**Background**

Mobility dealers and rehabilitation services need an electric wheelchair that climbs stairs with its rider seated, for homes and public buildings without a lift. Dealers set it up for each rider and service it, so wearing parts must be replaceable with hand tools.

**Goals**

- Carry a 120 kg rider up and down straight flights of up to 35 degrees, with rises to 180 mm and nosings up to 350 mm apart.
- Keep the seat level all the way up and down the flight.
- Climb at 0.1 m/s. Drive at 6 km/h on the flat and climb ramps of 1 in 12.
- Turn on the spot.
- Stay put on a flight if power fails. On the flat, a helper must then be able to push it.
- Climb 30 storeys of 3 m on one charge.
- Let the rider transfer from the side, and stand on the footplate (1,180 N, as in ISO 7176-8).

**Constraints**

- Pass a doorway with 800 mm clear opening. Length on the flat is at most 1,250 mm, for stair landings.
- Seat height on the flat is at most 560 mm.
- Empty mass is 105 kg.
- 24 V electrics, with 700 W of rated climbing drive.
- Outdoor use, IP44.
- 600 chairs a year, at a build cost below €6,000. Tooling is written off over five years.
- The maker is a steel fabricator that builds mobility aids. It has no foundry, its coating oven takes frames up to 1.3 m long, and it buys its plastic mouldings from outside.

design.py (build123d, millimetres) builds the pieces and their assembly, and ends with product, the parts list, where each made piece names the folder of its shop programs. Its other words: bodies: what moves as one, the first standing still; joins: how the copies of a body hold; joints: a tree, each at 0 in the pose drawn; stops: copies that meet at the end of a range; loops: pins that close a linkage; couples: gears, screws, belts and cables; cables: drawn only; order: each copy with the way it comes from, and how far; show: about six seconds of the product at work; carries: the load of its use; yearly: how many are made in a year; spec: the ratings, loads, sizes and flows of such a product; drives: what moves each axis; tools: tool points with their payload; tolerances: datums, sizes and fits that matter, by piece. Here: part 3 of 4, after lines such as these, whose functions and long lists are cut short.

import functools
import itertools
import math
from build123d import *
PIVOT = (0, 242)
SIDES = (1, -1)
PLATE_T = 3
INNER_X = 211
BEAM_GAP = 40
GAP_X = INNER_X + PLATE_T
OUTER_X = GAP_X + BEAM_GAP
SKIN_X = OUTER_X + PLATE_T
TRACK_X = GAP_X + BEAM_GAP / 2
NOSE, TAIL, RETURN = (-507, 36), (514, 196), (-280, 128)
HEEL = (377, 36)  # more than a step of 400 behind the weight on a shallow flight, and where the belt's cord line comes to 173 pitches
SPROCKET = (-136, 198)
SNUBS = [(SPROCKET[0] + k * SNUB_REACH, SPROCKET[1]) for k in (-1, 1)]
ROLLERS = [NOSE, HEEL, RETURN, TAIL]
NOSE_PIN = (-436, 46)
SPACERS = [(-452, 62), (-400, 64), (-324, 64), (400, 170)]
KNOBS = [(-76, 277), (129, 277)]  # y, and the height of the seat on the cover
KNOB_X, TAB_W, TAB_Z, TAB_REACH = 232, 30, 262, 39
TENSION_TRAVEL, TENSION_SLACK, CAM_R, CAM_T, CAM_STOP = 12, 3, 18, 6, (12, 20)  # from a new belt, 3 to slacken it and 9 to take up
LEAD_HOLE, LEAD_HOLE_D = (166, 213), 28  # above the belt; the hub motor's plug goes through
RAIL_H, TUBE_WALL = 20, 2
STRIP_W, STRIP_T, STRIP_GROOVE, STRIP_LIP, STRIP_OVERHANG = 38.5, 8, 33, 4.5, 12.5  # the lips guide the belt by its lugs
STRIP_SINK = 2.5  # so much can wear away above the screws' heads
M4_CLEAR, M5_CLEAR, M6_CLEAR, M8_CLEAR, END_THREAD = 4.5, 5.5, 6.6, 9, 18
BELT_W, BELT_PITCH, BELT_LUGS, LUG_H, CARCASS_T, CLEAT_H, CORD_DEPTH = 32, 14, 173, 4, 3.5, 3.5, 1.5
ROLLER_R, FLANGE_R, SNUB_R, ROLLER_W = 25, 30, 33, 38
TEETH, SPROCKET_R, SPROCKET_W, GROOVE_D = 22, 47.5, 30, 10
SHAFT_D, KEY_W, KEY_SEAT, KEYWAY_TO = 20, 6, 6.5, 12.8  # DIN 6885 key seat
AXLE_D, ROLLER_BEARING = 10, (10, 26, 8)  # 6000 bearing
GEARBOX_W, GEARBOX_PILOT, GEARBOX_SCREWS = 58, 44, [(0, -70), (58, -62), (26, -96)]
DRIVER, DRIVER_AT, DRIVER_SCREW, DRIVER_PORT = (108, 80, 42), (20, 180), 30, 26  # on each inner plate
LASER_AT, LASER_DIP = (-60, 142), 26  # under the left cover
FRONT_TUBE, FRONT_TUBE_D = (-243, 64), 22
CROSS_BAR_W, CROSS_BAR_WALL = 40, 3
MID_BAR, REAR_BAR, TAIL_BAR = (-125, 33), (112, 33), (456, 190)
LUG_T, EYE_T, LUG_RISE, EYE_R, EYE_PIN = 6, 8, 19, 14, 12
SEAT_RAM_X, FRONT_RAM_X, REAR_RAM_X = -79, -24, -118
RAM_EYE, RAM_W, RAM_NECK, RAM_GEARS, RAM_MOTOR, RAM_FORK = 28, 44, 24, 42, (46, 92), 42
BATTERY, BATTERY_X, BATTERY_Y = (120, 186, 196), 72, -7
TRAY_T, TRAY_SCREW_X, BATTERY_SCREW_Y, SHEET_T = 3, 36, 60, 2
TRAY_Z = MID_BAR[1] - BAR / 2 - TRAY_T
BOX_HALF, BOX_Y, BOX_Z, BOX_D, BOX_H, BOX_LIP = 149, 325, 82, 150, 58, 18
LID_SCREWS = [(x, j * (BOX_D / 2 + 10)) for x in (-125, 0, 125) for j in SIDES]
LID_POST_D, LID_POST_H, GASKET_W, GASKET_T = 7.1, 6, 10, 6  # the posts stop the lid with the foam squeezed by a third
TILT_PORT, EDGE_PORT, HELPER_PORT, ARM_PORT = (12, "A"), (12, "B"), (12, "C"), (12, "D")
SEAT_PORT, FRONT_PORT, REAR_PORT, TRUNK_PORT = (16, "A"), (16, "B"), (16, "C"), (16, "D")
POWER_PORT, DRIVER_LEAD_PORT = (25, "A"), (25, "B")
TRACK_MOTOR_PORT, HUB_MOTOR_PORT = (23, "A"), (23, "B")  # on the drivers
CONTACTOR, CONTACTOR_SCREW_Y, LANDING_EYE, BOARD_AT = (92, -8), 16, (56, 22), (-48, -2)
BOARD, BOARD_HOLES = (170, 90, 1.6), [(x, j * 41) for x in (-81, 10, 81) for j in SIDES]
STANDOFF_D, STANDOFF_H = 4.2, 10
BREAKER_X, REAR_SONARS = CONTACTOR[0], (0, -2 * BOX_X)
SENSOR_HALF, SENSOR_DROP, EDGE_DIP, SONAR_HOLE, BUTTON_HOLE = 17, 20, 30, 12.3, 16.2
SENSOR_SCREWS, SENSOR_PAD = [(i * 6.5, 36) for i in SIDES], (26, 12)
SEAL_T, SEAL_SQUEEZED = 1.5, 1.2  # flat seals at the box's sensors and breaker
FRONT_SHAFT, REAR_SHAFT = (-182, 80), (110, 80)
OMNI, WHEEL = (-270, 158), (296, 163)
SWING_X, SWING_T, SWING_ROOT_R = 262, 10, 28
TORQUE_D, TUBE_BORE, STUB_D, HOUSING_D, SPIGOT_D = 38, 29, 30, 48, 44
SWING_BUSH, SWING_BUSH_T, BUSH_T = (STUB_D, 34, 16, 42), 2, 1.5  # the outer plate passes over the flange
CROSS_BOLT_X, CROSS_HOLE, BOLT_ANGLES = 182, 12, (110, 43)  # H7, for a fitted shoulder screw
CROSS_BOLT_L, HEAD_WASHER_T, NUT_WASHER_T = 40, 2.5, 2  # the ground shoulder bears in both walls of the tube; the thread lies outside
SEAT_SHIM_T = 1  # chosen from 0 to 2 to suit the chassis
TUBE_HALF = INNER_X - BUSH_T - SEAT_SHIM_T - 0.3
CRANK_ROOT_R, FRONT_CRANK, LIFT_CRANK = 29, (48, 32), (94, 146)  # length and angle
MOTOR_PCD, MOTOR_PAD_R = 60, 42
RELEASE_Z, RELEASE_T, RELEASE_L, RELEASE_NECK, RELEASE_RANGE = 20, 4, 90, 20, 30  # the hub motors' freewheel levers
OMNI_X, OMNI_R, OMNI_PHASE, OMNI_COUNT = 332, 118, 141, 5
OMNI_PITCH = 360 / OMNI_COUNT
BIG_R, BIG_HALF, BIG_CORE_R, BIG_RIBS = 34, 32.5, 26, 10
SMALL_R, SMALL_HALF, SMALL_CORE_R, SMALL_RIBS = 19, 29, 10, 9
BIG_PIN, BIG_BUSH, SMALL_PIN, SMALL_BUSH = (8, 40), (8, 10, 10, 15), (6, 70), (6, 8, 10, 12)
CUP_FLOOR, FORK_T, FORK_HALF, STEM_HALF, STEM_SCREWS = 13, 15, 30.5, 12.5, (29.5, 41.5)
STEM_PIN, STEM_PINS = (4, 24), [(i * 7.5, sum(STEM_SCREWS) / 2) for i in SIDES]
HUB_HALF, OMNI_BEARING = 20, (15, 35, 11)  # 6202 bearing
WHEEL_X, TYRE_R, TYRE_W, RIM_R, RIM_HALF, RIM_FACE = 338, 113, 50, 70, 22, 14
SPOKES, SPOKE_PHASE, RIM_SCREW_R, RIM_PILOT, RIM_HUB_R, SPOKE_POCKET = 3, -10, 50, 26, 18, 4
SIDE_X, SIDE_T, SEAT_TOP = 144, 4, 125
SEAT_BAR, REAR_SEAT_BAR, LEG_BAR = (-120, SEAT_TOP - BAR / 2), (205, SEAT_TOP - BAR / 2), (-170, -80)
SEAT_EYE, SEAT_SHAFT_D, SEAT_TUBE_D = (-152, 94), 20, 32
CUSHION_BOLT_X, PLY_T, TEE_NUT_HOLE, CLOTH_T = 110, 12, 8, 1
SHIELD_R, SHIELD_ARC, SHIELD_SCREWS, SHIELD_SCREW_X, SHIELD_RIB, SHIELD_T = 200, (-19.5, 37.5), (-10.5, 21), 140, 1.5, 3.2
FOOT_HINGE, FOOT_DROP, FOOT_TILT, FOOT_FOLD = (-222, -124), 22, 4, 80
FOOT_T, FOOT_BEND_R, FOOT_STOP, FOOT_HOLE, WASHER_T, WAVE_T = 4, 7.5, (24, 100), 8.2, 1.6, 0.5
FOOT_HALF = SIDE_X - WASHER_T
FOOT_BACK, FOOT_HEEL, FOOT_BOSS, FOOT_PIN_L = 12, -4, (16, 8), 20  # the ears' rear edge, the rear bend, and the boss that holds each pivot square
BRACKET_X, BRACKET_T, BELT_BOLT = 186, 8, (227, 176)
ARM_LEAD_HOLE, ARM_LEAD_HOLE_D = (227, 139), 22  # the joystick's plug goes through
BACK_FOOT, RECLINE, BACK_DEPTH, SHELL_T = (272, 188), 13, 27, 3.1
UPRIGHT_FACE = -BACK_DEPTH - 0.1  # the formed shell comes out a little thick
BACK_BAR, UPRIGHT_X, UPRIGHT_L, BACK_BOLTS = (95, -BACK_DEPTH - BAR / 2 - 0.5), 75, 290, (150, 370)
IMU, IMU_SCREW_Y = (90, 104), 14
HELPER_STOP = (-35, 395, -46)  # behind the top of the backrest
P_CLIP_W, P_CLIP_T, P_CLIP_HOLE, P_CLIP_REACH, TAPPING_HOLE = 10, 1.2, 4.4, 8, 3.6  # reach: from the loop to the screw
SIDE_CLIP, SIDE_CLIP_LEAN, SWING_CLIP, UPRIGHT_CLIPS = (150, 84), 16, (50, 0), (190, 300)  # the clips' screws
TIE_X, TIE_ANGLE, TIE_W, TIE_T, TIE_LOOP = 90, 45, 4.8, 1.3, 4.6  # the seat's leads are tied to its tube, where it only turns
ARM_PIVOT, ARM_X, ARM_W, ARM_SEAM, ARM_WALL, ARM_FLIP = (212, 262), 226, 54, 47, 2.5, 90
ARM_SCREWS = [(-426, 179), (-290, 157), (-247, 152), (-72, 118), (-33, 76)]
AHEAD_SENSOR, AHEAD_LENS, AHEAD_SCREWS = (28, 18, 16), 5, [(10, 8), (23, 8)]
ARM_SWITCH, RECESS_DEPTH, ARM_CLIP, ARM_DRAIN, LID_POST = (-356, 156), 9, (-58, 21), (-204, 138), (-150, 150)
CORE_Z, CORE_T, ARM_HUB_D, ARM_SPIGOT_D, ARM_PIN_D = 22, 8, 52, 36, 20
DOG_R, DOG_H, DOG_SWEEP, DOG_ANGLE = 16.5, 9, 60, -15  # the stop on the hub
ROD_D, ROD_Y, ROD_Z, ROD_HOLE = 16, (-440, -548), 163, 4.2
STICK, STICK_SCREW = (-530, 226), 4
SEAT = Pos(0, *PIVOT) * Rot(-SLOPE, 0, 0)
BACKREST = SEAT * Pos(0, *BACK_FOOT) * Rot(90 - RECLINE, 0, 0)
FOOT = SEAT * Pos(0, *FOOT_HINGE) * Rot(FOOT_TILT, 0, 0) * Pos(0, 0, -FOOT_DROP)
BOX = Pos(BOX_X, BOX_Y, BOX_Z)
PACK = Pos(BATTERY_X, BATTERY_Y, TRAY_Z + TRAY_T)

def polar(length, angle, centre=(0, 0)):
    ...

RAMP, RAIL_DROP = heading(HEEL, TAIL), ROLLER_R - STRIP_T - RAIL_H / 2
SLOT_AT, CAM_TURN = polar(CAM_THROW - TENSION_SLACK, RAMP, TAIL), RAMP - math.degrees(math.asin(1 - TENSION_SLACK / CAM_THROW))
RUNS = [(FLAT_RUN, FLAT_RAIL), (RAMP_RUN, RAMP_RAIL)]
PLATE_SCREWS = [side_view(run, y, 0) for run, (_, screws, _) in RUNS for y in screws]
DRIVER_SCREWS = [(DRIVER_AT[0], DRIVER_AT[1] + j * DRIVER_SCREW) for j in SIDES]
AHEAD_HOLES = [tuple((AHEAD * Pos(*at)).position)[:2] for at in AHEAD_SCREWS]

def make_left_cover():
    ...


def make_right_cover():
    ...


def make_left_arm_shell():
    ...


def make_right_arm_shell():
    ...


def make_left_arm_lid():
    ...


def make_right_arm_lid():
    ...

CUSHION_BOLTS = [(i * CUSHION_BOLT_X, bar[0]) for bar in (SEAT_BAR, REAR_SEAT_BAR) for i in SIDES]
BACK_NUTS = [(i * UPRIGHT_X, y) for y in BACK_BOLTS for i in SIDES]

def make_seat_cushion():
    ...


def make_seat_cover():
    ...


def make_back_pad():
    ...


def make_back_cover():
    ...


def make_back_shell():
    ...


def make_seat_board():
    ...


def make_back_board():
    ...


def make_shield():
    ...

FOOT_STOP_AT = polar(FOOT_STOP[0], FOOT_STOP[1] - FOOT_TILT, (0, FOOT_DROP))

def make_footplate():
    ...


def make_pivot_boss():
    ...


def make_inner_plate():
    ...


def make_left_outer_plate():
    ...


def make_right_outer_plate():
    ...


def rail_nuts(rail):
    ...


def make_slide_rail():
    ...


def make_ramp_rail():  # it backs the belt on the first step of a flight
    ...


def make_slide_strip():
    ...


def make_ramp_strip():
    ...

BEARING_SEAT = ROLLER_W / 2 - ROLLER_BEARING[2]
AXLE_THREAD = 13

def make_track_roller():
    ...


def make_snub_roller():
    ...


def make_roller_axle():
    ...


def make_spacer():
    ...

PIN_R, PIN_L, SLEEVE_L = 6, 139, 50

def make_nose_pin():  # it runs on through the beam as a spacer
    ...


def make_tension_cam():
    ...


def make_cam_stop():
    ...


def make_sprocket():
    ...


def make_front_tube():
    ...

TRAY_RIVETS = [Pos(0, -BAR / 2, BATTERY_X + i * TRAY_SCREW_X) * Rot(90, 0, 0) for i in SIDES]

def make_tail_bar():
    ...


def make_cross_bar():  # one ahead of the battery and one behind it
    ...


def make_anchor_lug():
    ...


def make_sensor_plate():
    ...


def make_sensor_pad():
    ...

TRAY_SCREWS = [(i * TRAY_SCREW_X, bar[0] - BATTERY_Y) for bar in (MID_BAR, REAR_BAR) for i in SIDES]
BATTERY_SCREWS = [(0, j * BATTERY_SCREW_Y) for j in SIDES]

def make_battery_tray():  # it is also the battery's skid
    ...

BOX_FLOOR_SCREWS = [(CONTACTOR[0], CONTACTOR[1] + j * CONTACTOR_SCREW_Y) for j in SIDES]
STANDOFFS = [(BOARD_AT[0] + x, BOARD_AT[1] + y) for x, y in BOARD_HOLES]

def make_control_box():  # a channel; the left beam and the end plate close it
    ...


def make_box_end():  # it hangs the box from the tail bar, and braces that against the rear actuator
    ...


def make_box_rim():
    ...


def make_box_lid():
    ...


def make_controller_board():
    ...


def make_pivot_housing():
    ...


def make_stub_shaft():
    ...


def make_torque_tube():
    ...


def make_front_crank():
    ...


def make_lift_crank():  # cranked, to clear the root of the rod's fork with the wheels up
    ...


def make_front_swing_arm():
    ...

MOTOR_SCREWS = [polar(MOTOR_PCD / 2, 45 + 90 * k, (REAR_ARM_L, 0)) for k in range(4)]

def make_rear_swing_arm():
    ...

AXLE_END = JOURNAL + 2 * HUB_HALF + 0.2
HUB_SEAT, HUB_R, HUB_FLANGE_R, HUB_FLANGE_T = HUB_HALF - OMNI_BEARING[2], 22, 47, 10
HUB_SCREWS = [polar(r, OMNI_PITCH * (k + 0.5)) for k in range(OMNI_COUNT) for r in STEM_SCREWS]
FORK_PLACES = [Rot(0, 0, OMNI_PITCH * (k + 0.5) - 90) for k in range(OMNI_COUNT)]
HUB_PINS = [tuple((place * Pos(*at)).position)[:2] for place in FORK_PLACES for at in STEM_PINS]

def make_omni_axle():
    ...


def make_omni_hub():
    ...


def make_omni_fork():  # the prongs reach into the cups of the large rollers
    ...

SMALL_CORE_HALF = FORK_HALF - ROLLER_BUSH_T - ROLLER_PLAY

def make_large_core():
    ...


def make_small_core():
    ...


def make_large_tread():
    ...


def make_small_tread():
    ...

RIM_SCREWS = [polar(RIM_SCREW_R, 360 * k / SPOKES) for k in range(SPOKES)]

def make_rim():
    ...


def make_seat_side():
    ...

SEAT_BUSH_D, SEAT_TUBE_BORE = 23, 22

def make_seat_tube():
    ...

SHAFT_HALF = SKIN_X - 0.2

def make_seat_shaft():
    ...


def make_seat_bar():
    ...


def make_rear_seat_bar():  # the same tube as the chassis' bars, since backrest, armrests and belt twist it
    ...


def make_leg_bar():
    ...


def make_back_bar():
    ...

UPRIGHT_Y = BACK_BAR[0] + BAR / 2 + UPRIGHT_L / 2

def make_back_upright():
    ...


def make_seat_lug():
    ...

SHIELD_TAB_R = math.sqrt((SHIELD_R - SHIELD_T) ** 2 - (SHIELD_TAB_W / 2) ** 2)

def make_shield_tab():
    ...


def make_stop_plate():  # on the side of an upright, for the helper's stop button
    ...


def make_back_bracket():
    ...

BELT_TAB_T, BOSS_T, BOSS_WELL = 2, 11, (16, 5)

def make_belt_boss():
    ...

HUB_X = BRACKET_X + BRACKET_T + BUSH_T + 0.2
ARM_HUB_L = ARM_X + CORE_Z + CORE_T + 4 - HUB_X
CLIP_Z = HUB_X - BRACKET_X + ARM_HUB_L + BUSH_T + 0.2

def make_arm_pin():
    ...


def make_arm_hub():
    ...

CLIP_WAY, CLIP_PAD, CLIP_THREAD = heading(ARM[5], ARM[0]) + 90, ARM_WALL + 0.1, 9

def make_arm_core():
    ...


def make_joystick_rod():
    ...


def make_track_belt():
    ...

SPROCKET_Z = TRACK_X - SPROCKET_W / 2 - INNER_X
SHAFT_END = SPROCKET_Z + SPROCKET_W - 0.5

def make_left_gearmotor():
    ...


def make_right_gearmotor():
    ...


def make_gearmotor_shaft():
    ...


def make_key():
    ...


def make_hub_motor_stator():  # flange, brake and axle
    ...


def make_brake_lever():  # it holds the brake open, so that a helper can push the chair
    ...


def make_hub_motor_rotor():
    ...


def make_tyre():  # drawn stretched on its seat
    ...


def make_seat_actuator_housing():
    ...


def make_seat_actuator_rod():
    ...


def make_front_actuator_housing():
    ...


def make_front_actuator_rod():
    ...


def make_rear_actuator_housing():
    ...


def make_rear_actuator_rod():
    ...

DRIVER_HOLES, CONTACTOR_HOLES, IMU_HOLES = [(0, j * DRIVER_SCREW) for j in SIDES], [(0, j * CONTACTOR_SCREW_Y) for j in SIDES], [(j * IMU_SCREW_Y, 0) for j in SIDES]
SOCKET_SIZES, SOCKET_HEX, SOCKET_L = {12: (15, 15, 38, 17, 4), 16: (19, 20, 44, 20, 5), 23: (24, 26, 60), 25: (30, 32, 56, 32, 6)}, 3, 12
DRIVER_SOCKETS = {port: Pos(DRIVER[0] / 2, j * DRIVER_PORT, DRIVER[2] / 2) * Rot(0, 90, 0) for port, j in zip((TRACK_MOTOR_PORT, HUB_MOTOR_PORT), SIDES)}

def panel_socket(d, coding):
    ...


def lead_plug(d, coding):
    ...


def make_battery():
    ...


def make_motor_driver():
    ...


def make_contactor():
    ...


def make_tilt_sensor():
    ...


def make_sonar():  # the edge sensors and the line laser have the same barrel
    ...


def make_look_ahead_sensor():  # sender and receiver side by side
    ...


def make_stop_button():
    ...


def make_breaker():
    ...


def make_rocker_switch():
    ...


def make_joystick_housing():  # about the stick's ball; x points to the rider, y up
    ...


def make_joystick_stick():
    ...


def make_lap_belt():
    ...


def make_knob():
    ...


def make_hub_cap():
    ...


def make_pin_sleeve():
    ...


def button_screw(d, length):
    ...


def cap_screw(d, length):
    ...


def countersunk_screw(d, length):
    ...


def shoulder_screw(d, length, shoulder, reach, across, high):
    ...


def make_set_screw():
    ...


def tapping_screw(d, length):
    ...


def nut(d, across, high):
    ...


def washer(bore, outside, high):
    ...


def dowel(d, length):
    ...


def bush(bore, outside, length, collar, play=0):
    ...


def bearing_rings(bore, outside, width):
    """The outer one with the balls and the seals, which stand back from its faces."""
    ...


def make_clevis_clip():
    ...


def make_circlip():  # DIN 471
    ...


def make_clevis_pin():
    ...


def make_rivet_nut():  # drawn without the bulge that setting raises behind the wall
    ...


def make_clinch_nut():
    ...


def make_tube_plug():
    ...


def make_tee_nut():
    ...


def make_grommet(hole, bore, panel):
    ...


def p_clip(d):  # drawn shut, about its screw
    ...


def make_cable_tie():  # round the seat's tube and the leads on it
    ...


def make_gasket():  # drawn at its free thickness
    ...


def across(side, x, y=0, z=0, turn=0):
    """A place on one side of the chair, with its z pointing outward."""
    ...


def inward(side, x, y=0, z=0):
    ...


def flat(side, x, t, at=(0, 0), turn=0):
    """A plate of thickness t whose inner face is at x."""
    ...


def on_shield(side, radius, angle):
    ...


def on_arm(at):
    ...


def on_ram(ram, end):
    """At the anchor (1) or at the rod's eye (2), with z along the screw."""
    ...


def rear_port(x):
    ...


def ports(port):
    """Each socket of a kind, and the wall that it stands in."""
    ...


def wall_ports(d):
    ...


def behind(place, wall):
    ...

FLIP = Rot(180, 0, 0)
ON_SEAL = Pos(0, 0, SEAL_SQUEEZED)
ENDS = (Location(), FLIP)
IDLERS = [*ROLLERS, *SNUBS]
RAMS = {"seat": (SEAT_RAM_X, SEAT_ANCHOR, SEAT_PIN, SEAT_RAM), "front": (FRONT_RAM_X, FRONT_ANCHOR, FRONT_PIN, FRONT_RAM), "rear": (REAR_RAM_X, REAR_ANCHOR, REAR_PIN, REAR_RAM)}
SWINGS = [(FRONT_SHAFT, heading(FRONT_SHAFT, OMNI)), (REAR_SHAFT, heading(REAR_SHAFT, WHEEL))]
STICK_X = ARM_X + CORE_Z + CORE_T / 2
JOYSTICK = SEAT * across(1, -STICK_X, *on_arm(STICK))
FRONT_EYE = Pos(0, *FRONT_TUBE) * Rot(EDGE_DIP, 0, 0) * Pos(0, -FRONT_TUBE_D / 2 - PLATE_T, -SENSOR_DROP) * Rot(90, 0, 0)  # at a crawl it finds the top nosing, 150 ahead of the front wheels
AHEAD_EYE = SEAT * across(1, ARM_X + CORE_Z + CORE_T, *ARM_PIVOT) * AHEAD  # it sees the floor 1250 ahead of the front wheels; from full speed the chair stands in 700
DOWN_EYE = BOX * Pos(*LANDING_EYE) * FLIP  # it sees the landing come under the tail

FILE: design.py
LASER = Pos(SKIN_X + SENSOR_HALF, *LASER_AT) * Rot(90 + LASER_DIP, 0, 0) * Rot(0, 0, 180)  # it draws a line on the treads beside the left track
HELPER = BACKREST * Pos(*HELPER_STOP) * Rot(-90, 0, 0)
ARM_STOP = SEAT * inward(1, ARM_X + RECESS_DEPTH, *on_arm(ARM_SWITCH))
DRIVERS = [inward(s, INNER_X, *DRIVER_AT) for s in SIDES]
STATORS = [across(s, SWING_X + SWING_T, *WHEEL, SWINGS[1][1]) for s in SIDES]
OMNIS = [across(s, OMNI_X, *OMNI, OMNI_PHASE) for s in SIDES]
BIG_ROLLERS = [hub * Rot(0, 0, OMNI_PITCH * k) * Pos(OMNI_R - BIG_R, 0, 0) * Rot(-90, 0, 0) for hub in OMNIS for k in range(OMNI_COUNT)]
SMALL_ROLLERS = [hub * Rot(0, 0, OMNI_PITCH * (k + 0.5)) * Pos(OMNI_R - SMALL_R, 0, 0) * Rot(-90, 0, 0) for hub in OMNIS for k in range(OMNI_COUNT)]
WHEELS = [across(s, WHEEL_X, *WHEEL, SPOKE_PHASE) for s in SIDES]
SPROCKETS = [across(s, INNER_X, *SPROCKET) for s in SIDES]
ARM_FACES = [SEAT * across(1, s * ARM_X, *ARM_PIVOT) for s in SIDES]
ARM_HUBS = [SEAT * across(s, HUB_X, *ARM_PIVOT, DOG_ANGLE) for s in SIDES]
FOOT_EARS = [FOOT * inward(s, FOOT_HALF - FOOT_T, 0, FOOT_DROP) for s in SIDES]
FOOT_PINS = [SEAT * across(s, SIDE_X + SIDE_T, *FOOT_HINGE) for s in SIDES]
SIDE_CLIPS = [SEAT * across(1, s * SIDE_X, *SIDE_CLIP, 90 + SIDE_CLIP_LEAN) * (FLIP if s > 0 else Location()) for s in SIDES]
SWING_CLIPS = [across(s, SWING_X + SWING_T, *REAR_SHAFT, SWINGS[1][1]) * Pos(*SWING_CLIP) * Rot(0, 0, s * 90) for s in SIDES]
BACK_CLIPS = [BACKREST * Pos(-UPRIGHT_X, y, UPRIGHT_FACE - RAIL_H) * Rot(0, 180, 0) for y in UPRIGHT_CLIPS]
ON_CLIP = Pos(0, 0, 2 * P_CLIP_T)
TIES = [SEAT * across(1, s * TIE_X, 0, 0, TIE_ANGLE) for s in SIDES]
CLEVISES = [across(1, ram[0] + RAM_EYE / 2, *eye) for ram in RAMS.values() for eye in ram[1:3]]
BOLTS = list(zip((FRONT_SHAFT, REAR_SHAFT), BOLT_ANGLES))  # the way in which the cross bolts' heads point
CROSS_BOLTS = [across(1, s * CROSS_BOLT_X, *at, turn) * Rot(0, 90, 0) for at, turn in BOLTS for s in SIDES]
RAILS = {s: [run * Pos(s * TRACK_X, 0, 0) * Rot(90, 90 - 90 * s, 0) for run, _ in RUNS] for s in SIDES}
STRIPS = {s: [run * Pos(s * TRACK_X, 0, -RAIL_H / 2) * FLIP for run, _ in RUNS] for s in SIDES}
UPRIGHTS = [BACKREST * Pos(s * UPRIGHT_X, UPRIGHT_Y, UPRIGHT_FACE - RAIL_H / 2) * Rot(90, 0, 0) * Rot(0, 180, 0) for s in SIDES]
RIVET_NUTS = [*[place * nut for s in SIDES for place, (_, rail) in zip(RAILS[s], RUNS) for nut in rail_nuts(rail)], *[across(1, 0, *at) * nut for at in (MID_BAR, REAR_BAR) for nut in TRAY_RIVETS]]

if __name__ == "__main__":
    inner_plate, rail, strip, roller, snub = make_inner_plate(), make_slide_rail(), make_slide_strip(), make_track_roller(), make_snub_roller()
    axle, spacer, nose_pin, sleeve, cam, sprocket = make_roller_axle(), make_spacer(), make_nose_pin(), make_pin_sleeve(), make_tension_cam(), make_sprocket()
    belt, gear_shaft, key, anchor, driver, sonar = make_track_belt(), make_gearmotor_shaft(), make_key(), make_anchor_lug(), make_motor_driver(), make_sonar()
    ramp_rail, ramp_strip, cross_bar, sensor_plate = make_ramp_rail(), make_ramp_strip(), make_cross_bar(), make_sensor_plate()
    housing, stub, torque_tube, front_arm, rear_arm = make_pivot_housing(), make_stub_shaft(), make_torque_tube(), make_front_swing_arm(), make_rear_swing_arm()
    omni_axle, omni_hub, fork, hub_cap, brake_lever, clevis_pin = make_omni_axle(), make_omni_hub(), make_omni_fork(), make_hub_cap(), make_brake_lever(), make_clevis_pin()
    large_core, large_tread, small_core, small_tread = make_large_core(), make_large_tread(), make_small_core(), make_small_tread()
    stator, rotor, rim, tyre = make_hub_motor_stator(), make_hub_motor_rotor(), make_rim(), make_tyre()
    seat_side, upright, shield_tab, bracket, belt_boss = make_seat_side(), make_back_upright(), make_shield_tab(), make_back_bracket(), make_belt_boss()
    arm_pin, arm_hub, arm_core, pivot_boss, cable_tie = make_arm_pin(), make_arm_hub(), make_arm_core(), make_pivot_boss(), make_cable_tie()
    tee_nut, rivet_nut, clinch_nut, plug, knob, stop_button = make_tee_nut(), make_rivet_nut(), make_clinch_nut(), make_tube_plug(), make_knob(), make_stop_button()
    roller_inner, roller_outer = bearing_rings(*ROLLER_BEARING)
    omni_inner, omni_outer = bearing_rings(*OMNI_BEARING)
    end_washer, cam_stop, grommet, clevis_clip, circlip = washer(8.4, 24, 2), make_cam_stop(), make_grommet(LEAD_HOLE_D, 14, PLATE_T), make_clevis_clip(), make_circlip()
    bracket_grommet = make_grommet(ARM_LEAD_HOLE_D, 9, BRACKET_T)
    assembly = Compound(children=[
        *[flat(s, INNER_X, PLATE_T) * inner_plate for s in SIDES],  # Inner plate
        across(1, OUTER_X) * make_left_outer_plate(),  # Left outer plate-1
        across(1, -OUTER_X) * make_right_outer_plate(),  # Right outer plate-1
        *[RAILS[s][0] * rail for s in SIDES],  # Slide rail
        *[RAILS[s][1] * ramp_rail for s in SIDES],  # Ramp rail
        *[place * end * Pos(0, 0, size[0] / 2) * plug for s in SIDES for place, (_, size) in zip(RAILS[s], RUNS) for end in ENDS],  # Rail plug
        *[place * rivet_nut for place in RIVET_NUTS],  # Rivet nut
        *[Pos(s * KNOB_X, y, TAB_Z - PLATE_T) * FLIP * clinch_nut for s in SIDES for y, _ in KNOBS],  # Clinch nut
        *[across(s, SKIN_X, *at) * button_screw(5, 16) for s in SIDES for at in PLATE_SCREWS],  # Rail screw
        *[STRIPS[s][0] * strip for s in SIDES],  # Slide strip
        *[STRIPS[s][1] * ramp_strip for s in SIDES],  # Ramp strip
        *[place * Pos(0, y, STRIP_T - STRIP_SINK - 0.15) * countersunk_screw(5, 20) for s in SIDES for place, (_, size) in zip(STRIPS[s], RUNS) for y in size[2]],  # Strip screw
        *[across(s, TRACK_X, *at) * roller for s in SIDES for at in ROLLERS],  # Track roller
        *[across(s, TRACK_X, *at) * snub for s in SIDES for at in SNUBS],  # Snub roller
        *[across(s, TRACK_X, *at) * axle for s in SIDES for at in IDLERS],  # Roller axle
        *[across(s, TRACK_X, *at) * end * Pos(0, 0, BEARING_SEAT) * roller_inner for s in SIDES for at in IDLERS for end in ENDS],  # Roller bearing inner ring
        *[across(s, TRACK_X, *at) * end * Pos(0, 0, BEARING_SEAT) * roller_outer for s in SIDES for at in IDLERS for end in ENDS],  # Roller bearing outer ring
        *[across(s, TRACK_X, *at) * end * Pos(0, 0, ROLLER_W / 2) * washer(AXLE_D + 0.1, 16, 1) for s in SIDES for at in IDLERS for end in ENDS],  # Shim ring
        *[across(s, TRACK_X, *at) * spacer for s in SIDES for at in SPACERS],  # Spacer
        *[inward(s, INNER_X, *at) * button_screw(6, 12) for s in SIDES for at in (NOSE, HEEL, RETURN, *SNUBS, *SPACERS)],  # Inner axle screw
        *[across(s, SKIN_X, *at) * button_screw(6, 12) for s in SIDES for at in (NOSE, HEEL, RETURN, *SNUBS, *SPACERS, NOSE_PIN)],  # Outer axle screw
        *[flat(s, x, CAM_T, TAIL, CAM_TURN) * cam for s in SIDES for x in (INNER_X - CAM_T, SKIN_X)],  # Tension cam

        *[flat(s, x, CAM_T, polar(-CAM_R, RAMP, SLOT_AT), RAMP) * cam_stop for s in SIDES for x in (INNER_X - CAM_T, SKIN_X)],  # Cam stop
        *[place * button_screw(6, 20) for s in SIDES for place in (inward(s, INNER_X - CAM_T, *TAIL), across(s, SKIN_X + CAM_T, *TAIL))],  # Tension screw
        *[across(s, OUTER_X, *NOSE_PIN) * nose_pin for s in SIDES],  # Nose pin
        *[inward(s, OUTER_X - PIN_L, *NOSE_PIN) * sleeve for s in SIDES],  # Pin sleeve
        *[across(1, s * TRACK_X) * belt for s in SIDES],  # Track belt
        across(1, INNER_X, *SPROCKET) * make_left_gearmotor(),  # Left gearmotor-1
        across(1, -INNER_X, *SPROCKET) * make_right_gearmotor(),  # Right gearmotor-1
        *[across(s, GAP_X, SPROCKET[0] + y, SPROCKET[1] + z) * button_screw(8, 16) for s in SIDES for y, z in GEARBOX_SCREWS],  # Gearmotor screw with thread lock
        SPROCKETS[0] * gear_shaft,  # Left gearmotor shaft-1
        SPROCKETS[1] * gear_shaft,  # Right gearmotor shaft-1
        *[place * Pos(KEY_SEAT, 0, SPROCKET_Z + SPROCKET_W / 2) * Rot(0, 90, 0) * key for place in SPROCKETS],  # Sprocket key
        *[place * Pos(0, 0, SPROCKET_Z) * sprocket for place in SPROCKETS],  # Sprocket
        *[place * Pos(0, 0, SPROCKET_Z + SPROCKET_W) * end_washer for place in SPROCKETS],  # Sprocket washer
        *[place * Pos(0, 0, SPROCKET_Z + SPROCKET_W + 2) * button_screw(8, 16) for place in SPROCKETS],  # Sprocket screw with thread lock
        *[place * grommet for s in SIDES for place in (inward(s, INNER_X, *LEAD_HOLE), across(s, SKIN_X, *LEAD_HOLE))],  # Beam grommet
        across(1, 0, *FRONT_TUBE) * make_front_tube(),  # Front tube-1
        *[across(1, 0, *at) * cross_bar for at in (MID_BAR, REAR_BAR)],  # Cross bar
        across(1, 0, *TAIL_BAR) * make_tail_bar(),  # Tail bar-1
        *[across(1, ram[0] - EYE_T / 2, *ram[1], 90 * k) * anchor for k, ram in enumerate(RAMS.values())],  # Anchor lug
        *[place * Pos(0, 0, -PLATE_T) * sensor_plate for place in (FRONT_EYE, LASER)],  # Sensor plate
        FRONT_EYE * Pos(0, 0, -PLATE_T - LUG_T) * make_sensor_pad(),  # Sensor pad-1
        *[FRONT_EYE * Pos(*at) * button_screw(4, 10) for at in SENSOR_SCREWS],  # Pad screw
        *[place * washer(12, 17, SEAL_T) for place in (*map(rear_port, (*REAR_SONARS, BREAKER_X)), DOWN_EYE)],  # Panel seal
        *[rear_port(x) * ON_SEAL * sonar for x in REAR_SONARS],  # Sonar
        *[place * sonar for place in (FRONT_EYE, DOWN_EYE * ON_SEAL)],  # Edge sensor
        LASER * sonar,  # Line laser-1
        AHEAD_EYE * make_look_ahead_sensor(),  # Look-ahead sensor-1
        *[AHEAD_EYE * Pos(*at, AHEAD_SENSOR[2]) * cap_screw(3, 20) for at in AHEAD_SCREWS],  # Tip screw
        *[place * nut(12, 18, 6) for place in (behind(FRONT_EYE, PLATE_T), *[behind(rear_port(x), SHEET_T) for x in REAR_SONARS], rear_port(BREAKER_X) * ON_SEAL, behind(DOWN_EYE, SHEET_T), behind(LASER, PLATE_T))],  # Panel nut
        Pos(BATTERY_X, BATTERY_Y, TRAY_Z) * make_battery_tray(),  # Battery tray-1
        PACK * make_battery(),  # Battery-1
        *[Pos(BATTERY_X + x, BATTERY_Y + y, TRAY_Z) * FLIP * button_screw(6, 12) for x, y in BATTERY_SCREWS],  # Battery screw
        *[Pos(BATTERY_X + x, BATTERY_Y + y, TRAY_Z) * FLIP * button_screw(5, 16) for x, y in TRAY_SCREWS],  # Tray screw
        BOX * make_control_box(),  # Control box-1
        BOX * across(1, -BOX_HALF - PLATE_T) * make_box_end(),  # Box end-1
        BOX * Pos(0, 0, BOX_H) * make_box_rim(),  # Box rim-1
        *[BOX * Pos(*at, BOX_H) * washer(5, LID_POST_D, LID_POST_H) for at in LID_SCREWS],  # Lid post
        BOX * Pos(0, 0, BOX_H + SHEET_T) * make_gasket(),  # Lid gasket-1
        BOX * Pos(0, 0, BOX_H + LID_POST_H) * make_box_lid(),  # Box lid-1
        *[BOX * Pos(*at, BOX_H + LID_POST_H + PLATE_T) * button_screw(5, 10) for at in LID_SCREWS],  # Lid screw
        *[place * driver for place in DRIVERS],  # Motor driver
        *[across(s, GAP_X, *at) * button_screw(5, 10) for s in SIDES for at in DRIVER_SCREWS],  # Driver screw
        *[place * DRIVER_SOCKETS[TRACK_MOTOR_PORT] * lead_plug(*TRACK_MOTOR_PORT) for place in DRIVERS],  # Motor plug A
        *[place * DRIVER_SOCKETS[HUB_MOTOR_PORT] * lead_plug(*HUB_MOTOR_PORT) for place in DRIVERS],  # Motor plug B
        BOX * Pos(*CONTACTOR, SHEET_T) * make_contactor(),  # Contactor-1
        *[BOX * Pos(*at) * FLIP * washer(4.3, 9, 0.8) for at in BOX_FLOOR_SCREWS],  # Sealing washer
        *[BOX * Pos(*at, -0.8) * FLIP * button_screw(4, 10) for at in BOX_FLOOR_SCREWS],  # Floor screw
        *[BOX * Pos(*at) * washer(3, STANDOFF_D, STANDOFF_H) for at in STANDOFFS],  # Standoff
        BOX * Pos(*BOARD_AT, STANDOFF_H) * make_controller_board(),  # Controller board-1
        *[BOX * Pos(*at, STANDOFF_H + BOARD[2]) * cap_screw(3, 6) for at in STANDOFFS],  # Board screw
        *[place * panel_socket(*TILT_PORT) for place, _ in ports(TILT_PORT)],  # Socket M12 A
        *[place * lead_plug(*TILT_PORT) for place, _ in ports(TILT_PORT)],  # Plug M12 A
        *[place * panel_socket(*EDGE_PORT) for place, _ in ports(EDGE_PORT)],  # Socket M12 B
        *[place * lead_plug(*EDGE_PORT) for place, _ in ports(EDGE_PORT)],  # Plug M12 B
        *[place * panel_socket(*HELPER_PORT) for place, _ in ports(HELPER_PORT)],  # Socket M12 C
        *[place * lead_plug(*HELPER_PORT) for place, _ in ports(HELPER_PORT)],  # Plug M12 C
        *[place * panel_socket(*ARM_PORT) for place, _ in ports(ARM_PORT)],  # Socket M12 D
        *[place * lead_plug(*ARM_PORT) for place, _ in ports(ARM_PORT)],  # Plug M12 D
        *[place * panel_socket(*SEAT_PORT) for place, _ in ports(SEAT_PORT)],  # Socket M16 A
        *[place * lead_plug(*SEAT_PORT) for place, _ in ports(SEAT_PORT)],  # Plug M16 A
        *[place * panel_socket(*FRONT_PORT) for place, _ in ports(FRONT_PORT)],  # Socket M16 B
        *[place * lead_plug(*FRONT_PORT) for place, _ in ports(FRONT_PORT)],  # Plug M16 B
        *[place * panel_socket(*REAR_PORT) for place, _ in ports(REAR_PORT)],  # Socket M16 C
        *[place * lead_plug(*REAR_PORT) for place, _ in ports(REAR_PORT)],  # Plug M16 C
        *[place * panel_socket(*TRUNK_PORT) for place, _ in ports(TRUNK_PORT)],  # Socket M16 D
        *[place * lead_plug(*TRUNK_PORT) for place, _ in ports(TRUNK_PORT)],  # Plug M16 D
        *[place * panel_socket(*POWER_PORT) for place, _ in ports(POWER_PORT)],  # Socket M25 A
        *[place * lead_plug(*POWER_PORT) for place, _ in ports(POWER_PORT)],  # Plug M25 A
        *[place * panel_socket(*DRIVER_LEAD_PORT) for place, _ in ports(DRIVER_LEAD_PORT)],  # Socket M25 B
        *[place * lead_plug(*DRIVER_LEAD_PORT) for place, _ in ports(DRIVER_LEAD_PORT)],  # Plug M25 B
        *[behind(*port) * nut(12, *SOCKET_SIZES[12][3:]) for port in wall_ports(12)],  # Socket nut M12
        *[behind(*port) * nut(16, *SOCKET_SIZES[16][3:]) for port in wall_ports(16)],  # Socket nut M16
        *[behind(*port) * nut(25, *SOCKET_SIZES[25][3:]) for port in wall_ports(25)],  # Socket nut M25
        rear_port(BREAKER_X) * make_breaker(),  # Breaker-1
        *[place * stop_button for place in (HELPER, ARM_STOP)],  # Stop button
        *[place * washer(16, 20, 4) for place in (behind(HELPER, PLATE_T), behind(ARM_STOP, ARM_WALL))],  # Ring nut
        *[across(s, TRACK_X, *at) * housing for at, _ in SWINGS for s in SIDES],  # Pivot housing
        *[place * bush(*SWING_BUSH) for at, _ in SWINGS for s in SIDES for place in (inward(s, INNER_X, *at), across(s, SKIN_X, *at))],  # Swing bush
        *[across(1, 0, *at, turn) * torque_tube for at, turn in BOLTS],  # Torque tube
        *[across(s, SWING_X, *at, turn) * stub for at, turn in BOLTS for s in SIDES],  # Stub shaft
        *[place * Pos(0, 0, TORQUE_D / 2 + HEAD_WASHER_T - CROSS_BOLT_L) * shoulder_screw(10, 16, CROSS_HOLE, CROSS_BOLT_L, 18, 8) for place in CROSS_BOLTS],  # Cross bolt
        *[place * Pos(0, 0, TORQUE_D / 2) * washer(13, 24, HEAD_WASHER_T) for place in CROSS_BOLTS],  # Head washer
        *[place * FLIP * Pos(0, 0, TORQUE_D / 2) * washer(10.5, 20, NUT_WASHER_T) for place in CROSS_BOLTS],  # Nut washer
        *[place * FLIP * Pos(0, 0, TORQUE_D / 2 + NUT_WASHER_T) * nut(10, 16, 11.4) for place in CROSS_BOLTS],  # Cross nut
        *[across(s, SWING_X, *FRONT_SHAFT, SWINGS[0][1]) * front_arm for s in SIDES],  # Front swing arm
        *[across(s, SWING_X, *REAR_SHAFT, SWINGS[1][1]) * rear_arm for s in SIDES],  # Rear swing arm
        across(1, FRONT_RAM_X - EYE_T / 2, *FRONT_SHAFT, FRONT_CRANK[1]) * make_front_crank(),  # Front crank-1
        across(1, REAR_RAM_X - EYE_T / 2, *REAR_SHAFT, LIFT_CRANK[1]) * make_lift_crank(),  # Lift crank-1
        on_ram(RAMS["seat"], 1) * make_seat_actuator_housing(),  # Seat actuator housing-1
        on_ram(RAMS["seat"], 2) * make_seat_actuator_rod(),  # Seat actuator rod-1
        on_ram(RAMS["front"], 1) * make_front_actuator_housing(),  # Front actuator housing-1
        on_ram(RAMS["front"], 2) * make_front_actuator_rod(),  # Front actuator rod-1
        on_ram(RAMS["rear"], 1) * make_rear_actuator_housing(),  # Rear actuator housing-1
        on_ram(RAMS["rear"], 2) * make_rear_actuator_rod(),  # Rear actuator rod-1
        *[place * clevis_pin for place in CLEVISES],  # Clevis pin
        *[place * Pos(0, 0, -RAM_EYE - 1.53) * clevis_clip for place in CLEVISES],  # Clevis clip
        *[across(s, SWING_X + SWING_T, *OMNI) * omni_axle for s in SIDES],  # Omni axle
        *[hub * omni_hub for hub in OMNIS],  # Omni hub
        *[hub * end * Pos(0, 0, HUB_SEAT) * omni_inner for hub in OMNIS for end in ENDS],  # Omni bearing inner ring
        *[hub * end * Pos(0, 0, HUB_SEAT) * omni_outer for hub in OMNIS for end in ENDS],  # Omni bearing outer ring
        *[across(s, SWING_X + SWING_T + AXLE_END, *OMNI) * end_washer for s in SIDES],  # Omni washer
        *[across(s, SWING_X + SWING_T + AXLE_END + 2, *OMNI) * button_screw(8, 16) for s in SIDES],  # Omni screw with thread lock
        *[hub * hub_cap for hub in OMNIS],  # Hub cap
        *[hub * place * fork for hub in OMNIS for place in FORK_PLACES],  # Omni fork
        *[hub * Pos(*at, FORK_T / 2) * FLIP * washer(2.4, *STEM_PIN) for hub in OMNIS for at in HUB_PINS],  # Fork pin
        *[hub * Pos(*at, FORK_T / 2) * button_screw(5, 25) for hub in OMNIS for at in HUB_SCREWS],  # Fork screw
        *[place * large_core for place in BIG_ROLLERS],  # Large core
        *[place * large_tread for place in BIG_ROLLERS],  # Large tread
        *[place * end * Pos(0, 0, CUP_FLOOR) * bush(*BIG_BUSH, 0.06) for place in BIG_ROLLERS for end in ENDS],  # Large bush
        *[place * Pos(0, 0, -BIG_PIN[1] / 2) * dowel(*BIG_PIN) for place in BIG_ROLLERS],  # Large pin
        *[place * small_core for place in SMALL_ROLLERS],  # Small core
        *[place * small_tread for place in SMALL_ROLLERS],  # Small tread
        *[place * end * Pos(0, 0, SMALL_CORE_HALF) * bush(*SMALL_BUSH, 0.06) for place in SMALL_ROLLERS for end in ENDS],  # Small bush
        *[place * Pos(0, 0, -SMALL_PIN[1] / 2) * dowel(*SMALL_PIN) for place in SMALL_ROLLERS],  # Small pin
        *[place * stator for place in STATORS],  # Hub motor stator
        *[place * Pos(0, 0, RELEASE_Z) * brake_lever for place in STATORS],  # Brake lever
        *[across(s, SWING_X, *REAR_SHAFT, SWINGS[1][1]) * Pos(*at, 0.18) * FLIP * countersunk_screw(6, 20) for s in SIDES for at in MOTOR_SCREWS],  # Hub motor screw
        *[place * rotor for place in WHEELS],  # Hub motor rotor
        *[place * rim for place in WHEELS],  # Rim
        *[place * tyre for place in WHEELS],  # Tyre
        *[place * Pos(*at, RIM_HALF - SPOKE_POCKET) * button_screw(5, 12) for place in WHEELS for at in RIM_SCREWS],  # Rim screw
        across(1, 0, *PIVOT) * make_seat_shaft(),  # Seat shaft-1
        *[across(s, SKIN_X, *PIVOT) * end_washer for s in SIDES],  # Shaft washer
        *[across(s, SKIN_X + 2, *PIVOT) * button_screw(8, 16) for s in SIDES],  # Shaft screw
        SEAT * across(1, 0) * make_seat_tube(),  # Seat tube-1
        *[SEAT * across(s, TUBE_HALF) * bush(SEAT_SHAFT_D, SEAT_BUSH_D, 21.5, 30) for s in SIDES],  # Seat bush
        *[across(s, INNER_X - SEAT_SHIM_T, *PIVOT) * washer(SEAT_SHAFT_D + 0.1, 28, SEAT_SHIM_T) for s in SIDES],  # Seat shim
        *[SEAT * flat(s, SIDE_X, SIDE_T) * seat_side for s in SIDES],  # Seat side
        SEAT * across(1, 0, *SEAT_BAR) * make_seat_bar(),  # Seat bar-1
        SEAT * across(1, 0, *REAR_SEAT_BAR) * make_rear_seat_bar(),  # Rear seat bar-1
        SEAT * across(1, 0, *LEG_BAR) * make_leg_bar(),  # Leg bar-1
        SEAT * across(1, SEAT_RAM_X - EYE_T / 2) * make_seat_lug(),  # Seat lug-1
        *[SEAT * flat(s, BRACKET_X, BRACKET_T) * bracket for s in SIDES],  # Back bracket
        *[SEAT * across(s, BRACKET_X + BRACKET_T, *ARM_LEAD_HOLE) * bracket_grommet for s in SIDES],  # Bracket grommet
        BACKREST * across(1, 0, *BACK_BAR) * make_back_bar(),  # Back bar-1
        *[place * upright for place in UPRIGHTS],  # Back upright
        *[place * Pos(0, 0, UPRIGHT_L / 2) * plug for place in UPRIGHTS],  # Tube plug
        HELPER * Pos(0, 0, -PLATE_T) * make_stop_plate(),  # Stop plate-1
        *[on_shield(s, SHIELD_TAB_R - LUG_T, a) * shield_tab for s in SIDES for a in SHIELD_SCREWS],  # Shield tab
        SEAT * across(-1, 0, 0, 0, 180 - sum(SHIELD_ARC) / 2) * make_shield(),  # Shield-1
        *[on_shield(s, SHIELD_R, a) * button_screw(4, 10) for s in SIDES for a in SHIELD_SCREWS],  # Shield screw
        SEAT * inward(-1, SIDE_X, *IMU) * make_tilt_sensor(),  # Tilt sensor-1
        *[SEAT * across(-1, SIDE_X + SIDE_T, IMU[0] + y, IMU[1]) * button_screw(4, 10) for y, _ in IMU_HOLES],  # Sensor screw
        *[place * p_clip(8) for place in (*SWING_CLIPS, SIDE_CLIPS[0])],  # Lead clip
        SIDE_CLIPS[1] * p_clip(12),  # Wide lead clip-1
        *[place * p_clip(4) for place in BACK_CLIPS],  # Narrow lead clip
        *[place * ON_CLIP * button_screw(4, 8) for place in (*SWING_CLIPS, *SIDE_CLIPS)],  # Clip screw
        *[place * ON_CLIP * tapping_screw(4.2, 9.5) for place in BACK_CLIPS],  # Upright screw
        *[place * cable_tie for place in TIES],  # Cable tie
        SEAT * Pos(0, 0, SEAT_TOP) * make_seat_board(),  # Seat board-1
        SEAT * make_seat_cushion(),  # Seat cushion-1
        SEAT * make_seat_cover(),  # Seat cover-1
        *[SEAT * Pos(*at, SEAT_TOP - wall) * FLIP * button_screw(6, 16) for at, wall in zip(CUSHION_BOLTS, (TUBE_WALL, TUBE_WALL, CROSS_BAR_WALL, CROSS_BAR_WALL))],  # Cushion bolt
        BACKREST * make_back_shell(),  # Back shell-1
        BACKREST * Pos(0, 0, SHELL_T - BACK_DEPTH) * make_back_board(),  # Back board-1
        BACKREST * make_back_pad(),  # Back pad-1
        BACKREST * make_back_cover(),  # Back cover-1
        *[BACKREST * Pos(*at, UPRIGHT_FACE - TUBE_WALL) * FLIP * button_screw(6, 16) for at in BACK_NUTS],  # Back bolt
        *[place * tee_nut for place in (*[SEAT * Pos(*at, SEAT_TOP + PLY_T) for at in CUSHION_BOLTS], *[BACKREST * Pos(*at, SHELL_T + PLY_T - BACK_DEPTH) for at in BACK_NUTS])],  # Tee nut
        SEAT * make_lap_belt(),  # Lap belt-1
        *[SEAT * across(s, BRACKET_X + BRACKET_T + BELT_TAB_T, *BELT_BOLT) * belt_boss for s in SIDES],  # Belt boss
        *[SEAT * across(s, BRACKET_X + BRACKET_T + BELT_TAB_T + BOSS_T - BOSS_WELL[1], *BELT_BOLT) * button_screw(8, 16) for s in SIDES],  # Belt screw
        FOOT * make_footplate(),  # Footplate-1
        *[ear * pivot_boss for ear in FOOT_EARS],  # Pivot boss
        *[ear * Pos(0, 0, z) * washer(8.4, 16, WASHER_T) for ear in FOOT_EARS for z in (-FOOT_T - WASHER_T, FOOT_BOSS[1])],  # Friction washer
        *[pin * washer(8.4, 16, WASHER_T) for pin in FOOT_PINS],  # Thrust washer
        *[pin * Pos(0, 0, WASHER_T) * washer(8.4, 16, WAVE_T) for pin in FOOT_PINS],  # Wave washer
        *[pin * Pos(0, 0, WASHER_T + WAVE_T - FOOT_PIN_L) * shoulder_screw(6, 11, 8, FOOT_PIN_L, 13, 5.5) for pin in FOOT_PINS],  # Footplate pivot
        *[ear * Pos(0, 0, FOOT_BOSS[1] + WASHER_T) * washer(6.4, 12, WASHER_T) for ear in FOOT_EARS],  # Pivot washer
        *[ear * Pos(0, 0, FOOT_BOSS[1] + 2 * WASHER_T) * nut(6, 10, 7) for ear in FOOT_EARS],  # Pivot nut
        *[FOOT * across(s, FOOT_HALF, *FOOT_STOP_AT) * cap_screw(8, 16) for s in SIDES],  # Footplate stop
        *[FOOT * inward(s, FOOT_HALF - FOOT_T, *FOOT_STOP_AT) * nut(8, 13, 9.2) for s in SIDES],  # Stop nut
        *[SEAT * across(s, BRACKET_X, *ARM_PIVOT) * arm_pin for s in SIDES],  # Arm pin
        *[place * arm_hub for place in ARM_HUBS],  # Arm hub
        *[place * end * bush(ARM_PIN_D, SEAT_BUSH_D, 21.5, 30) for place in ARM_HUBS for end in (Pos(0, 0, ARM_HUB_L), FLIP)],  # Arm bush
        *[SEAT * across(s, BRACKET_X + CLIP_Z, *ARM_PIVOT) * circlip for s in SIDES],  # Arm circlip
        *[SEAT * flat(s, ARM_X + CORE_Z, CORE_T, ARM_PIVOT) * arm_core for s in SIDES],  # Arm core
        ARM_FACES[0] * make_left_arm_shell(),  # Left arm shell-1
        ARM_FACES[1] * make_right_arm_shell(),  # Right arm shell-1
        ARM_FACES[0] * make_left_arm_lid(),  # Left arm lid-1
        ARM_FACES[1] * make_right_arm_lid(),  # Right arm lid-1
        *[SEAT * inward(s, ARM_X + CORE_Z - ARM_WALL, *on_arm(at)) * tapping_screw(3.5, 22) for s in SIDES for at in ARM_SCREWS],  # Shell screw
        *[SEAT * Plane((s * STICK_X, *on_arm(ARM_CLIP)), z_dir=(0, *polar(-1, CLIP_WAY))).location * Pos(0, 0, 0.15) * button_screw(4, 10) for s in SIDES],  # Root screw
        SEAT * inward(-1, ARM_X + RECESS_DEPTH, *on_arm(ARM_SWITCH)) * make_rocker_switch(),  # Mode switch-1
        SEAT * Pos(-STICK_X, *on_arm((sum(ROD_Y) / 2, ROD_Z))) * Rot(90, 0, 0) * make_joystick_rod(),  # Joystick rod-1
        JOYSTICK * make_joystick_housing(),  # Joystick housing-1
        JOYSTICK * Rot(-90, 0, 0) * make_joystick_stick(),  # Joystick stick-1
        JOYSTICK * Pos(STICK_SCREW, ROD_Z - STICK[1] - ROD_D / 2 - 7, 0) * Rot(90, 0, 0) * make_set_screw(),  # Joystick screw-1
        make_left_cover(),  # Left cover-1
        make_right_cover(),  # Right cover-1
        *[Pos(s * KNOB_X, *at) * knob for s in SIDES for at in KNOBS],  # Cover knob
    ])


# The product

LEFT_RIGHT = {1: "left", -1: "right"}
IDLER_NAMES = ("nose", "heel", "return", "tail", "rear snub", "front snub")
BLACK, TURQUOISE, ZINC = "#17181a paint", "#5cd0c0 paint", "zinc steel"
LINED = "mild steel strip with sintered bronze and PTFE lining"
S235, S355, FREE_CUTTING, ALLOY, ACETAL = "mild steel S235", "structural steel S355", "free-cutting steel 11SMnPb30", "aluminium 6061-T6", "acetal (POM)"


def copies(name, *numbers):
    return [f"{name}-{n}" for n in numbers]


def every(name, count):
    return copies(name, *range(1, count + 1))


def of(side, name, count=1):
    """The copies on one side; the left ones come first."""
    return every(name, 2 * count)[count * (side < 0):][:count]


def handed(side, name):
    return f"{LEFT_RIGHT[side].title()} {name}-1"


def tapped(d, pitch, *spans, male=False):
    return [{"male": male, "d": d, "pitch": pitch, "from": list(a), "to": list(b)} for a, b in spans]


def made(name, material, finish, threads=(), **words):
    return {name: {"folder": name.lower().replace(" ", "_"), "material": material, "finish": finish, **({"threads": threads} if threads else {}), **words}}


def unit(what, material, finish, grams, threads=(), **words):
    return {"bought": what, "material": material, "finish": finish, "grams": grams, **({"threads": threads} if threads else {}), **words}


def standard(what, *names, finish="black zinc steel"):
    return {name: {"bought": what, "finish": finish} for name in names}


def both_ends_tapped(d, pitch, half, depth):
    return tapped(d, pitch, *[((0, 0, i * half), (0, 0, i * (half - depth))) for i in SIDES])


def upward(d, pitch, holes, z0, z1):
    return tapped(d, pitch, *[((*at, z0), (*at, z1)) for at in holes])


GEARMOTOR = "{}-hand brushless geared motor 24 V 350 W, 70 N m at 20 rpm, worm and spur stages, with Hall encoder and spring-applied brake"  # 160:1; the brake holds 2 N m at the motor
HUB_MOTOR = "brushless geared hub motor 24 V 250 W, 16 N m at 140 rpm, with Hall encoder, spring-applied brake, and latching release lever with its switch"  # 22:1, planetary; the brake holds 4 N m at the motor
ACTUATOR = "self-locking lead screw linear actuator 24 V {} W, {} N, holds {} N, {} mm stroke, IP66, with potentiometer, end switches, safety nut and hand-crank socket"
RAM_UNITS = {"seat": (120, 4000, 8000, 1600, 380), "front": (170, 6000, 15000, 1800, 330), "rear": (170, 6000, 15000, 1970, 420)}  # watts, force, holding force, and the grams of housing and rod
JOYSTICK_UNIT = "wheelchair joystick module 24 V, CAN, spring centred, with on/off key, XLR charging socket and clamp"
CONNECTORS = {TILT_PORT: "5 pins 4 A", EDGE_PORT: "5 pins 4 A", HELPER_PORT: "3 pins 4 A", ARM_PORT: "4 pins 4 A", **dict.fromkeys((SEAT_PORT, FRONT_PORT, REAR_PORT), "2 pins 16 A and 3 signal pins"),
              TRUNK_PORT: "8 pins 5 A", POWER_PORT: "2 pins 60 A", DRIVER_LEAD_PORT: "2 pins 60 A and 5 pins 4 A"}
BARREL_THREAD = tapped(12, 1, ((0, 0, 0), (0, 0, -22)), male=True)

PIECES = {
    **made("Inner plate", S355, BLACK),
    **made("Left outer plate", S235, BLACK),
    **made("Right outer plate", S235, BLACK),
    **made("Slide rail", S235, BLACK),
    **made("Ramp rail", S235, BLACK),
    **made("Slide strip", "HDPE", "black plastic"),
    **made("Ramp strip", "HDPE", "black plastic"),
    **made("Track roller", ACETAL, "black plastic"),
    **made("Snub roller", ACETAL, "black plastic"),
    **made("Roller axle", FREE_CUTTING, ZINC, both_ends_tapped(6, 1, BEAM_GAP / 2, AXLE_THREAD)),
    **made("Spacer", FREE_CUTTING, ZINC, both_ends_tapped(6, 1, BEAM_GAP / 2, AXLE_THREAD)),
    **made("Tension cam", S235, BLACK),
    **made("Cam stop", S235, BLACK),
    **made("Nose pin", FREE_CUTTING, ZINC, upward(6, 1, [(0, 0)], 0, -AXLE_THREAD)),
    **made("Sprocket", "aluminium 7075-T6", "aluminium"),

    **made("Front tube", S235, BLACK),
    **made("Cross bar", S355, BLACK),
    **made("Tail bar", S355, BLACK),
    **made("Anchor lug", S355, BLACK),
    **made("Sensor plate", S235, BLACK),
    **made("Sensor pad", S235, BLACK, upward(4, 0.7, SENSOR_SCREWS, 0, LUG_T)),
    **made("Battery tray", S235, BLACK),
    **made("Control box", S235, BLACK),
    **made("Box end", S235, BLACK),
    **made("Box rim", S235, BLACK),
    **made("Box lid", "aluminium 5052-H32", BLACK),
    **made("Controller board", "FR4", "green plastic"),
    **made("Pivot housing", FREE_CUTTING, ZINC),
    **made("Torque tube", S355, BLACK),
    **made("Stub shaft", S355, BLACK),
    **made("Front swing arm", S355, BLACK),
    **made("Rear swing arm", S355, BLACK, upward(4, 0.7, [SWING_CLIP], 0, SWING_T)),
    **made("Front crank", S355, BLACK),
    **made("Lift crank", S355, BLACK),
    **made("Omni axle", S355, BLACK, upward(8, 1.25, [(0, 0)], AXLE_END, AXLE_END - END_THREAD)),
    **made("Omni hub", ALLOY, "black anodised aluminium", upward(5, 0.8, HUB_SCREWS, -FORK_T / 2, -FORK_T / 2 - HUB_FLANGE_T)),
    **made("Omni fork", S355, "black zinc steel"),
    **made("Large core", ALLOY, "black anodised aluminium"),
    **made("Large tread", "rubber", "#66645f rubber"),
    **made("Small core", ALLOY, "black anodised aluminium"),
    **made("Small tread", "rubber", "#66645f rubber"),
    **made("Rim", ALLOY, "aluminium", inside=BLACK),
    **made("Seat shaft", "steel C45", ZINC, both_ends_tapped(8, 1.25, SHAFT_HALF, END_THREAD)),
    **made("Seat tube", S355, BLACK),
    **made("Seat side", S355, BLACK, upward(4, 0.7, [SIDE_CLIP], 0, SIDE_T)),
    **made("Seat bar", S355, BLACK),
    **made("Rear seat bar", S355, BLACK),
    **made("Leg bar", S235, BLACK),
    **made("Seat lug", S355, BLACK),
    **made("Back bracket", S355, BLACK, upward(8, 1.25, [BELT_BOLT], 0, BRACKET_T)),
    **made("Back bar", S355, BLACK),
    **made("Back upright", S355, BLACK),
    **made("Shield tab", S235, BLACK, upward(4, 0.7, [(0, 0)], 0, LUG_T)),
    **made("Stop plate", S235, BLACK),
    **made("Shield", "ABS", "#303136 plastic"),
    **made("Seat board", "plywood", "plywood"),
    **made("Seat cushion", "foam", "grey foam"),
    **made("Seat cover", "fabric", "#1b1b1d plastic"),  # this and the back cover are vinyl-coated cloth, sewn and stapled as well as glued
    **made("Back shell", "ABS", "#5cd0c0 plastic"),
    **made("Back board", "plywood", "plywood"),
    **made("Back pad", "foam", "grey foam"),
    **made("Back cover", "fabric", "#1b1b1d plastic"),
    **made("Belt boss", ALLOY, "black anodised aluminium"),
    **made("Footplate", S355, "#3a3b3e paint"),
    **made("Pivot boss", S355, "#3a3b3e paint"),
    **made("Arm pin", S355, BLACK),
    **made("Arm hub", S355, BLACK),
    **made("Arm core", S355, BLACK, tapped(4, 0.7, [(*polar(CLIP_PAD + run, CLIP_WAY, ARM_CLIP), CORE_T / 2) for run in (0, CLIP_THREAD)]) + upward(3, 0.5, AHEAD_HOLES, 0, CORE_T)),
    **made("Left arm shell", "ABS", "#5cd0c0 plastic"),
    **made("Right arm shell", "ABS", "#5cd0c0 plastic"),
    **made("Left arm lid", "ABS", "#5cd0c0 plastic"),
    **made("Right arm lid", "ABS", "#5cd0c0 plastic"),
    **made("Joystick rod", S235, BLACK),
    **made("Left cover", "ABS", TURQUOISE),
    **made("Right cover", "ABS", TURQUOISE),
    "Track belt": unit(f"endless aramid-corded rubber track {BELT_LUGS * BELT_PITCH} x {BELT_W}, {BELT_LUGS} cleats and nylon-faced lugs at {BELT_PITCH} mm pitch", "rubber", "black rubber", 950),
    **{f"{hand.title()} gearmotor": unit(GEARMOTOR.format(hand), "aluminium", BLACK, 6000, upward(8, 1.25, GEARBOX_SCREWS, 0, -16 * s)) for s, hand in LEFT_RIGHT.items()},
    **{f"{hand.title()} gearmotor shaft": unit(GEARMOTOR.format(hand), "steel C45", "steel", 220, upward(8, 1.25, [(0, 0)], SHAFT_END, SHAFT_END - 18)) for hand in LEFT_RIGHT.values()},
    "Hub motor stator": unit(HUB_MOTOR, "steel", BLACK, 1700, upward(6, 1, [polar(MOTOR_PCD / 2, 45 + 90 * k) for k in range(4)], 0, 13)),
    "Brake lever": unit(HUB_MOTOR, "steel", "red paint", 60),
    "Hub motor rotor": unit(HUB_MOTOR, "aluminium", BLACK, 2400, upward(5, 0.8, RIM_SCREWS, RIM_FACE, RIM_FACE - 10)),
    "Tyre": unit("solid treaded tyre 9 x 2 inch, 132 bore, to stretch on a 140 mm seat", "rubber", "#222223 rubber", 950),
    **{f"{name.title()} actuator {part}": unit(ACTUATOR.format(*rating[:3], RAMS[name][3][1]), material, finish, grams) for name, rating in RAM_UNITS.items()
       for part, material, finish, grams in (("housing", "aluminium", BLACK, rating[3]), ("rod", "stainless steel 304", "steel", rating[4]))},
    "Battery": unit("lithium iron phosphate battery 24 V 30 Ah, sealed IP65, with management board, thermistor and 60 A fuse", "aluminium", BLACK, 6200, upward(6, 1, BATTERY_SCREWS, 0, 12)),
    "Motor driver": unit("dual brushless motor driver 24 V 2 x 50 A, sealed IP66, CAN, with enable input, brake outputs and a switched 24 V output", "aluminium", BLACK, 600,
                         upward(5, 0.8, DRIVER_HOLES, 0, 10) + tapped(23, 1, *[[tuple((socket * Pos(0, 0, z)).position) for z in (SOCKET_HEX, SOCKET_L)] for socket in DRIVER_SOCKETS.values()], male=True)),
    **{f"Motor plug {coding}": unit(f"keyed round hybrid motor plug M23 x 1, coding {coding}, 3 pins 30 A (45 A for a minute) and 8 signal pins, IP67", "PA6", "black plastic", 70, upward(d, 1, [(0, 0)], SOCKET_HEX, SOCKET_L + 0.6)) for d, coding in DRIVER_SOCKETS},
    "Contactor": unit("DC contactor 100 A, 24 V coil", "PA6", "black plastic", 190, upward(4, 0.7, CONTACTOR_HOLES, 0, 10)),
    "Breaker": unit("push-to-reset thermal circuit breaker 32 V 50 A, M12 neck", "PA6", "black plastic", 40, tapped(12, 1, ((0, 0, 0), (0, 0, 11)), male=True)),
    "Stop button": unit("emergency stop button 16 mm, 30 mm head, twist release, 2 NC", "PA6", "red plastic", 18, tapped(16, 1, ((0, 0, 0), (0, 0, -12)), male=True)),
    "Ring nut": unit("panel ring nut M16 x 1", "PA6", "black plastic", 0.5, upward(16, 1, [(0, 0)], 0, 4)),
    "Mode switch": unit("snap-in rocker switch for a 2.5 mm panel, 24 V 6 A", "PA6", "black plastic", 8),
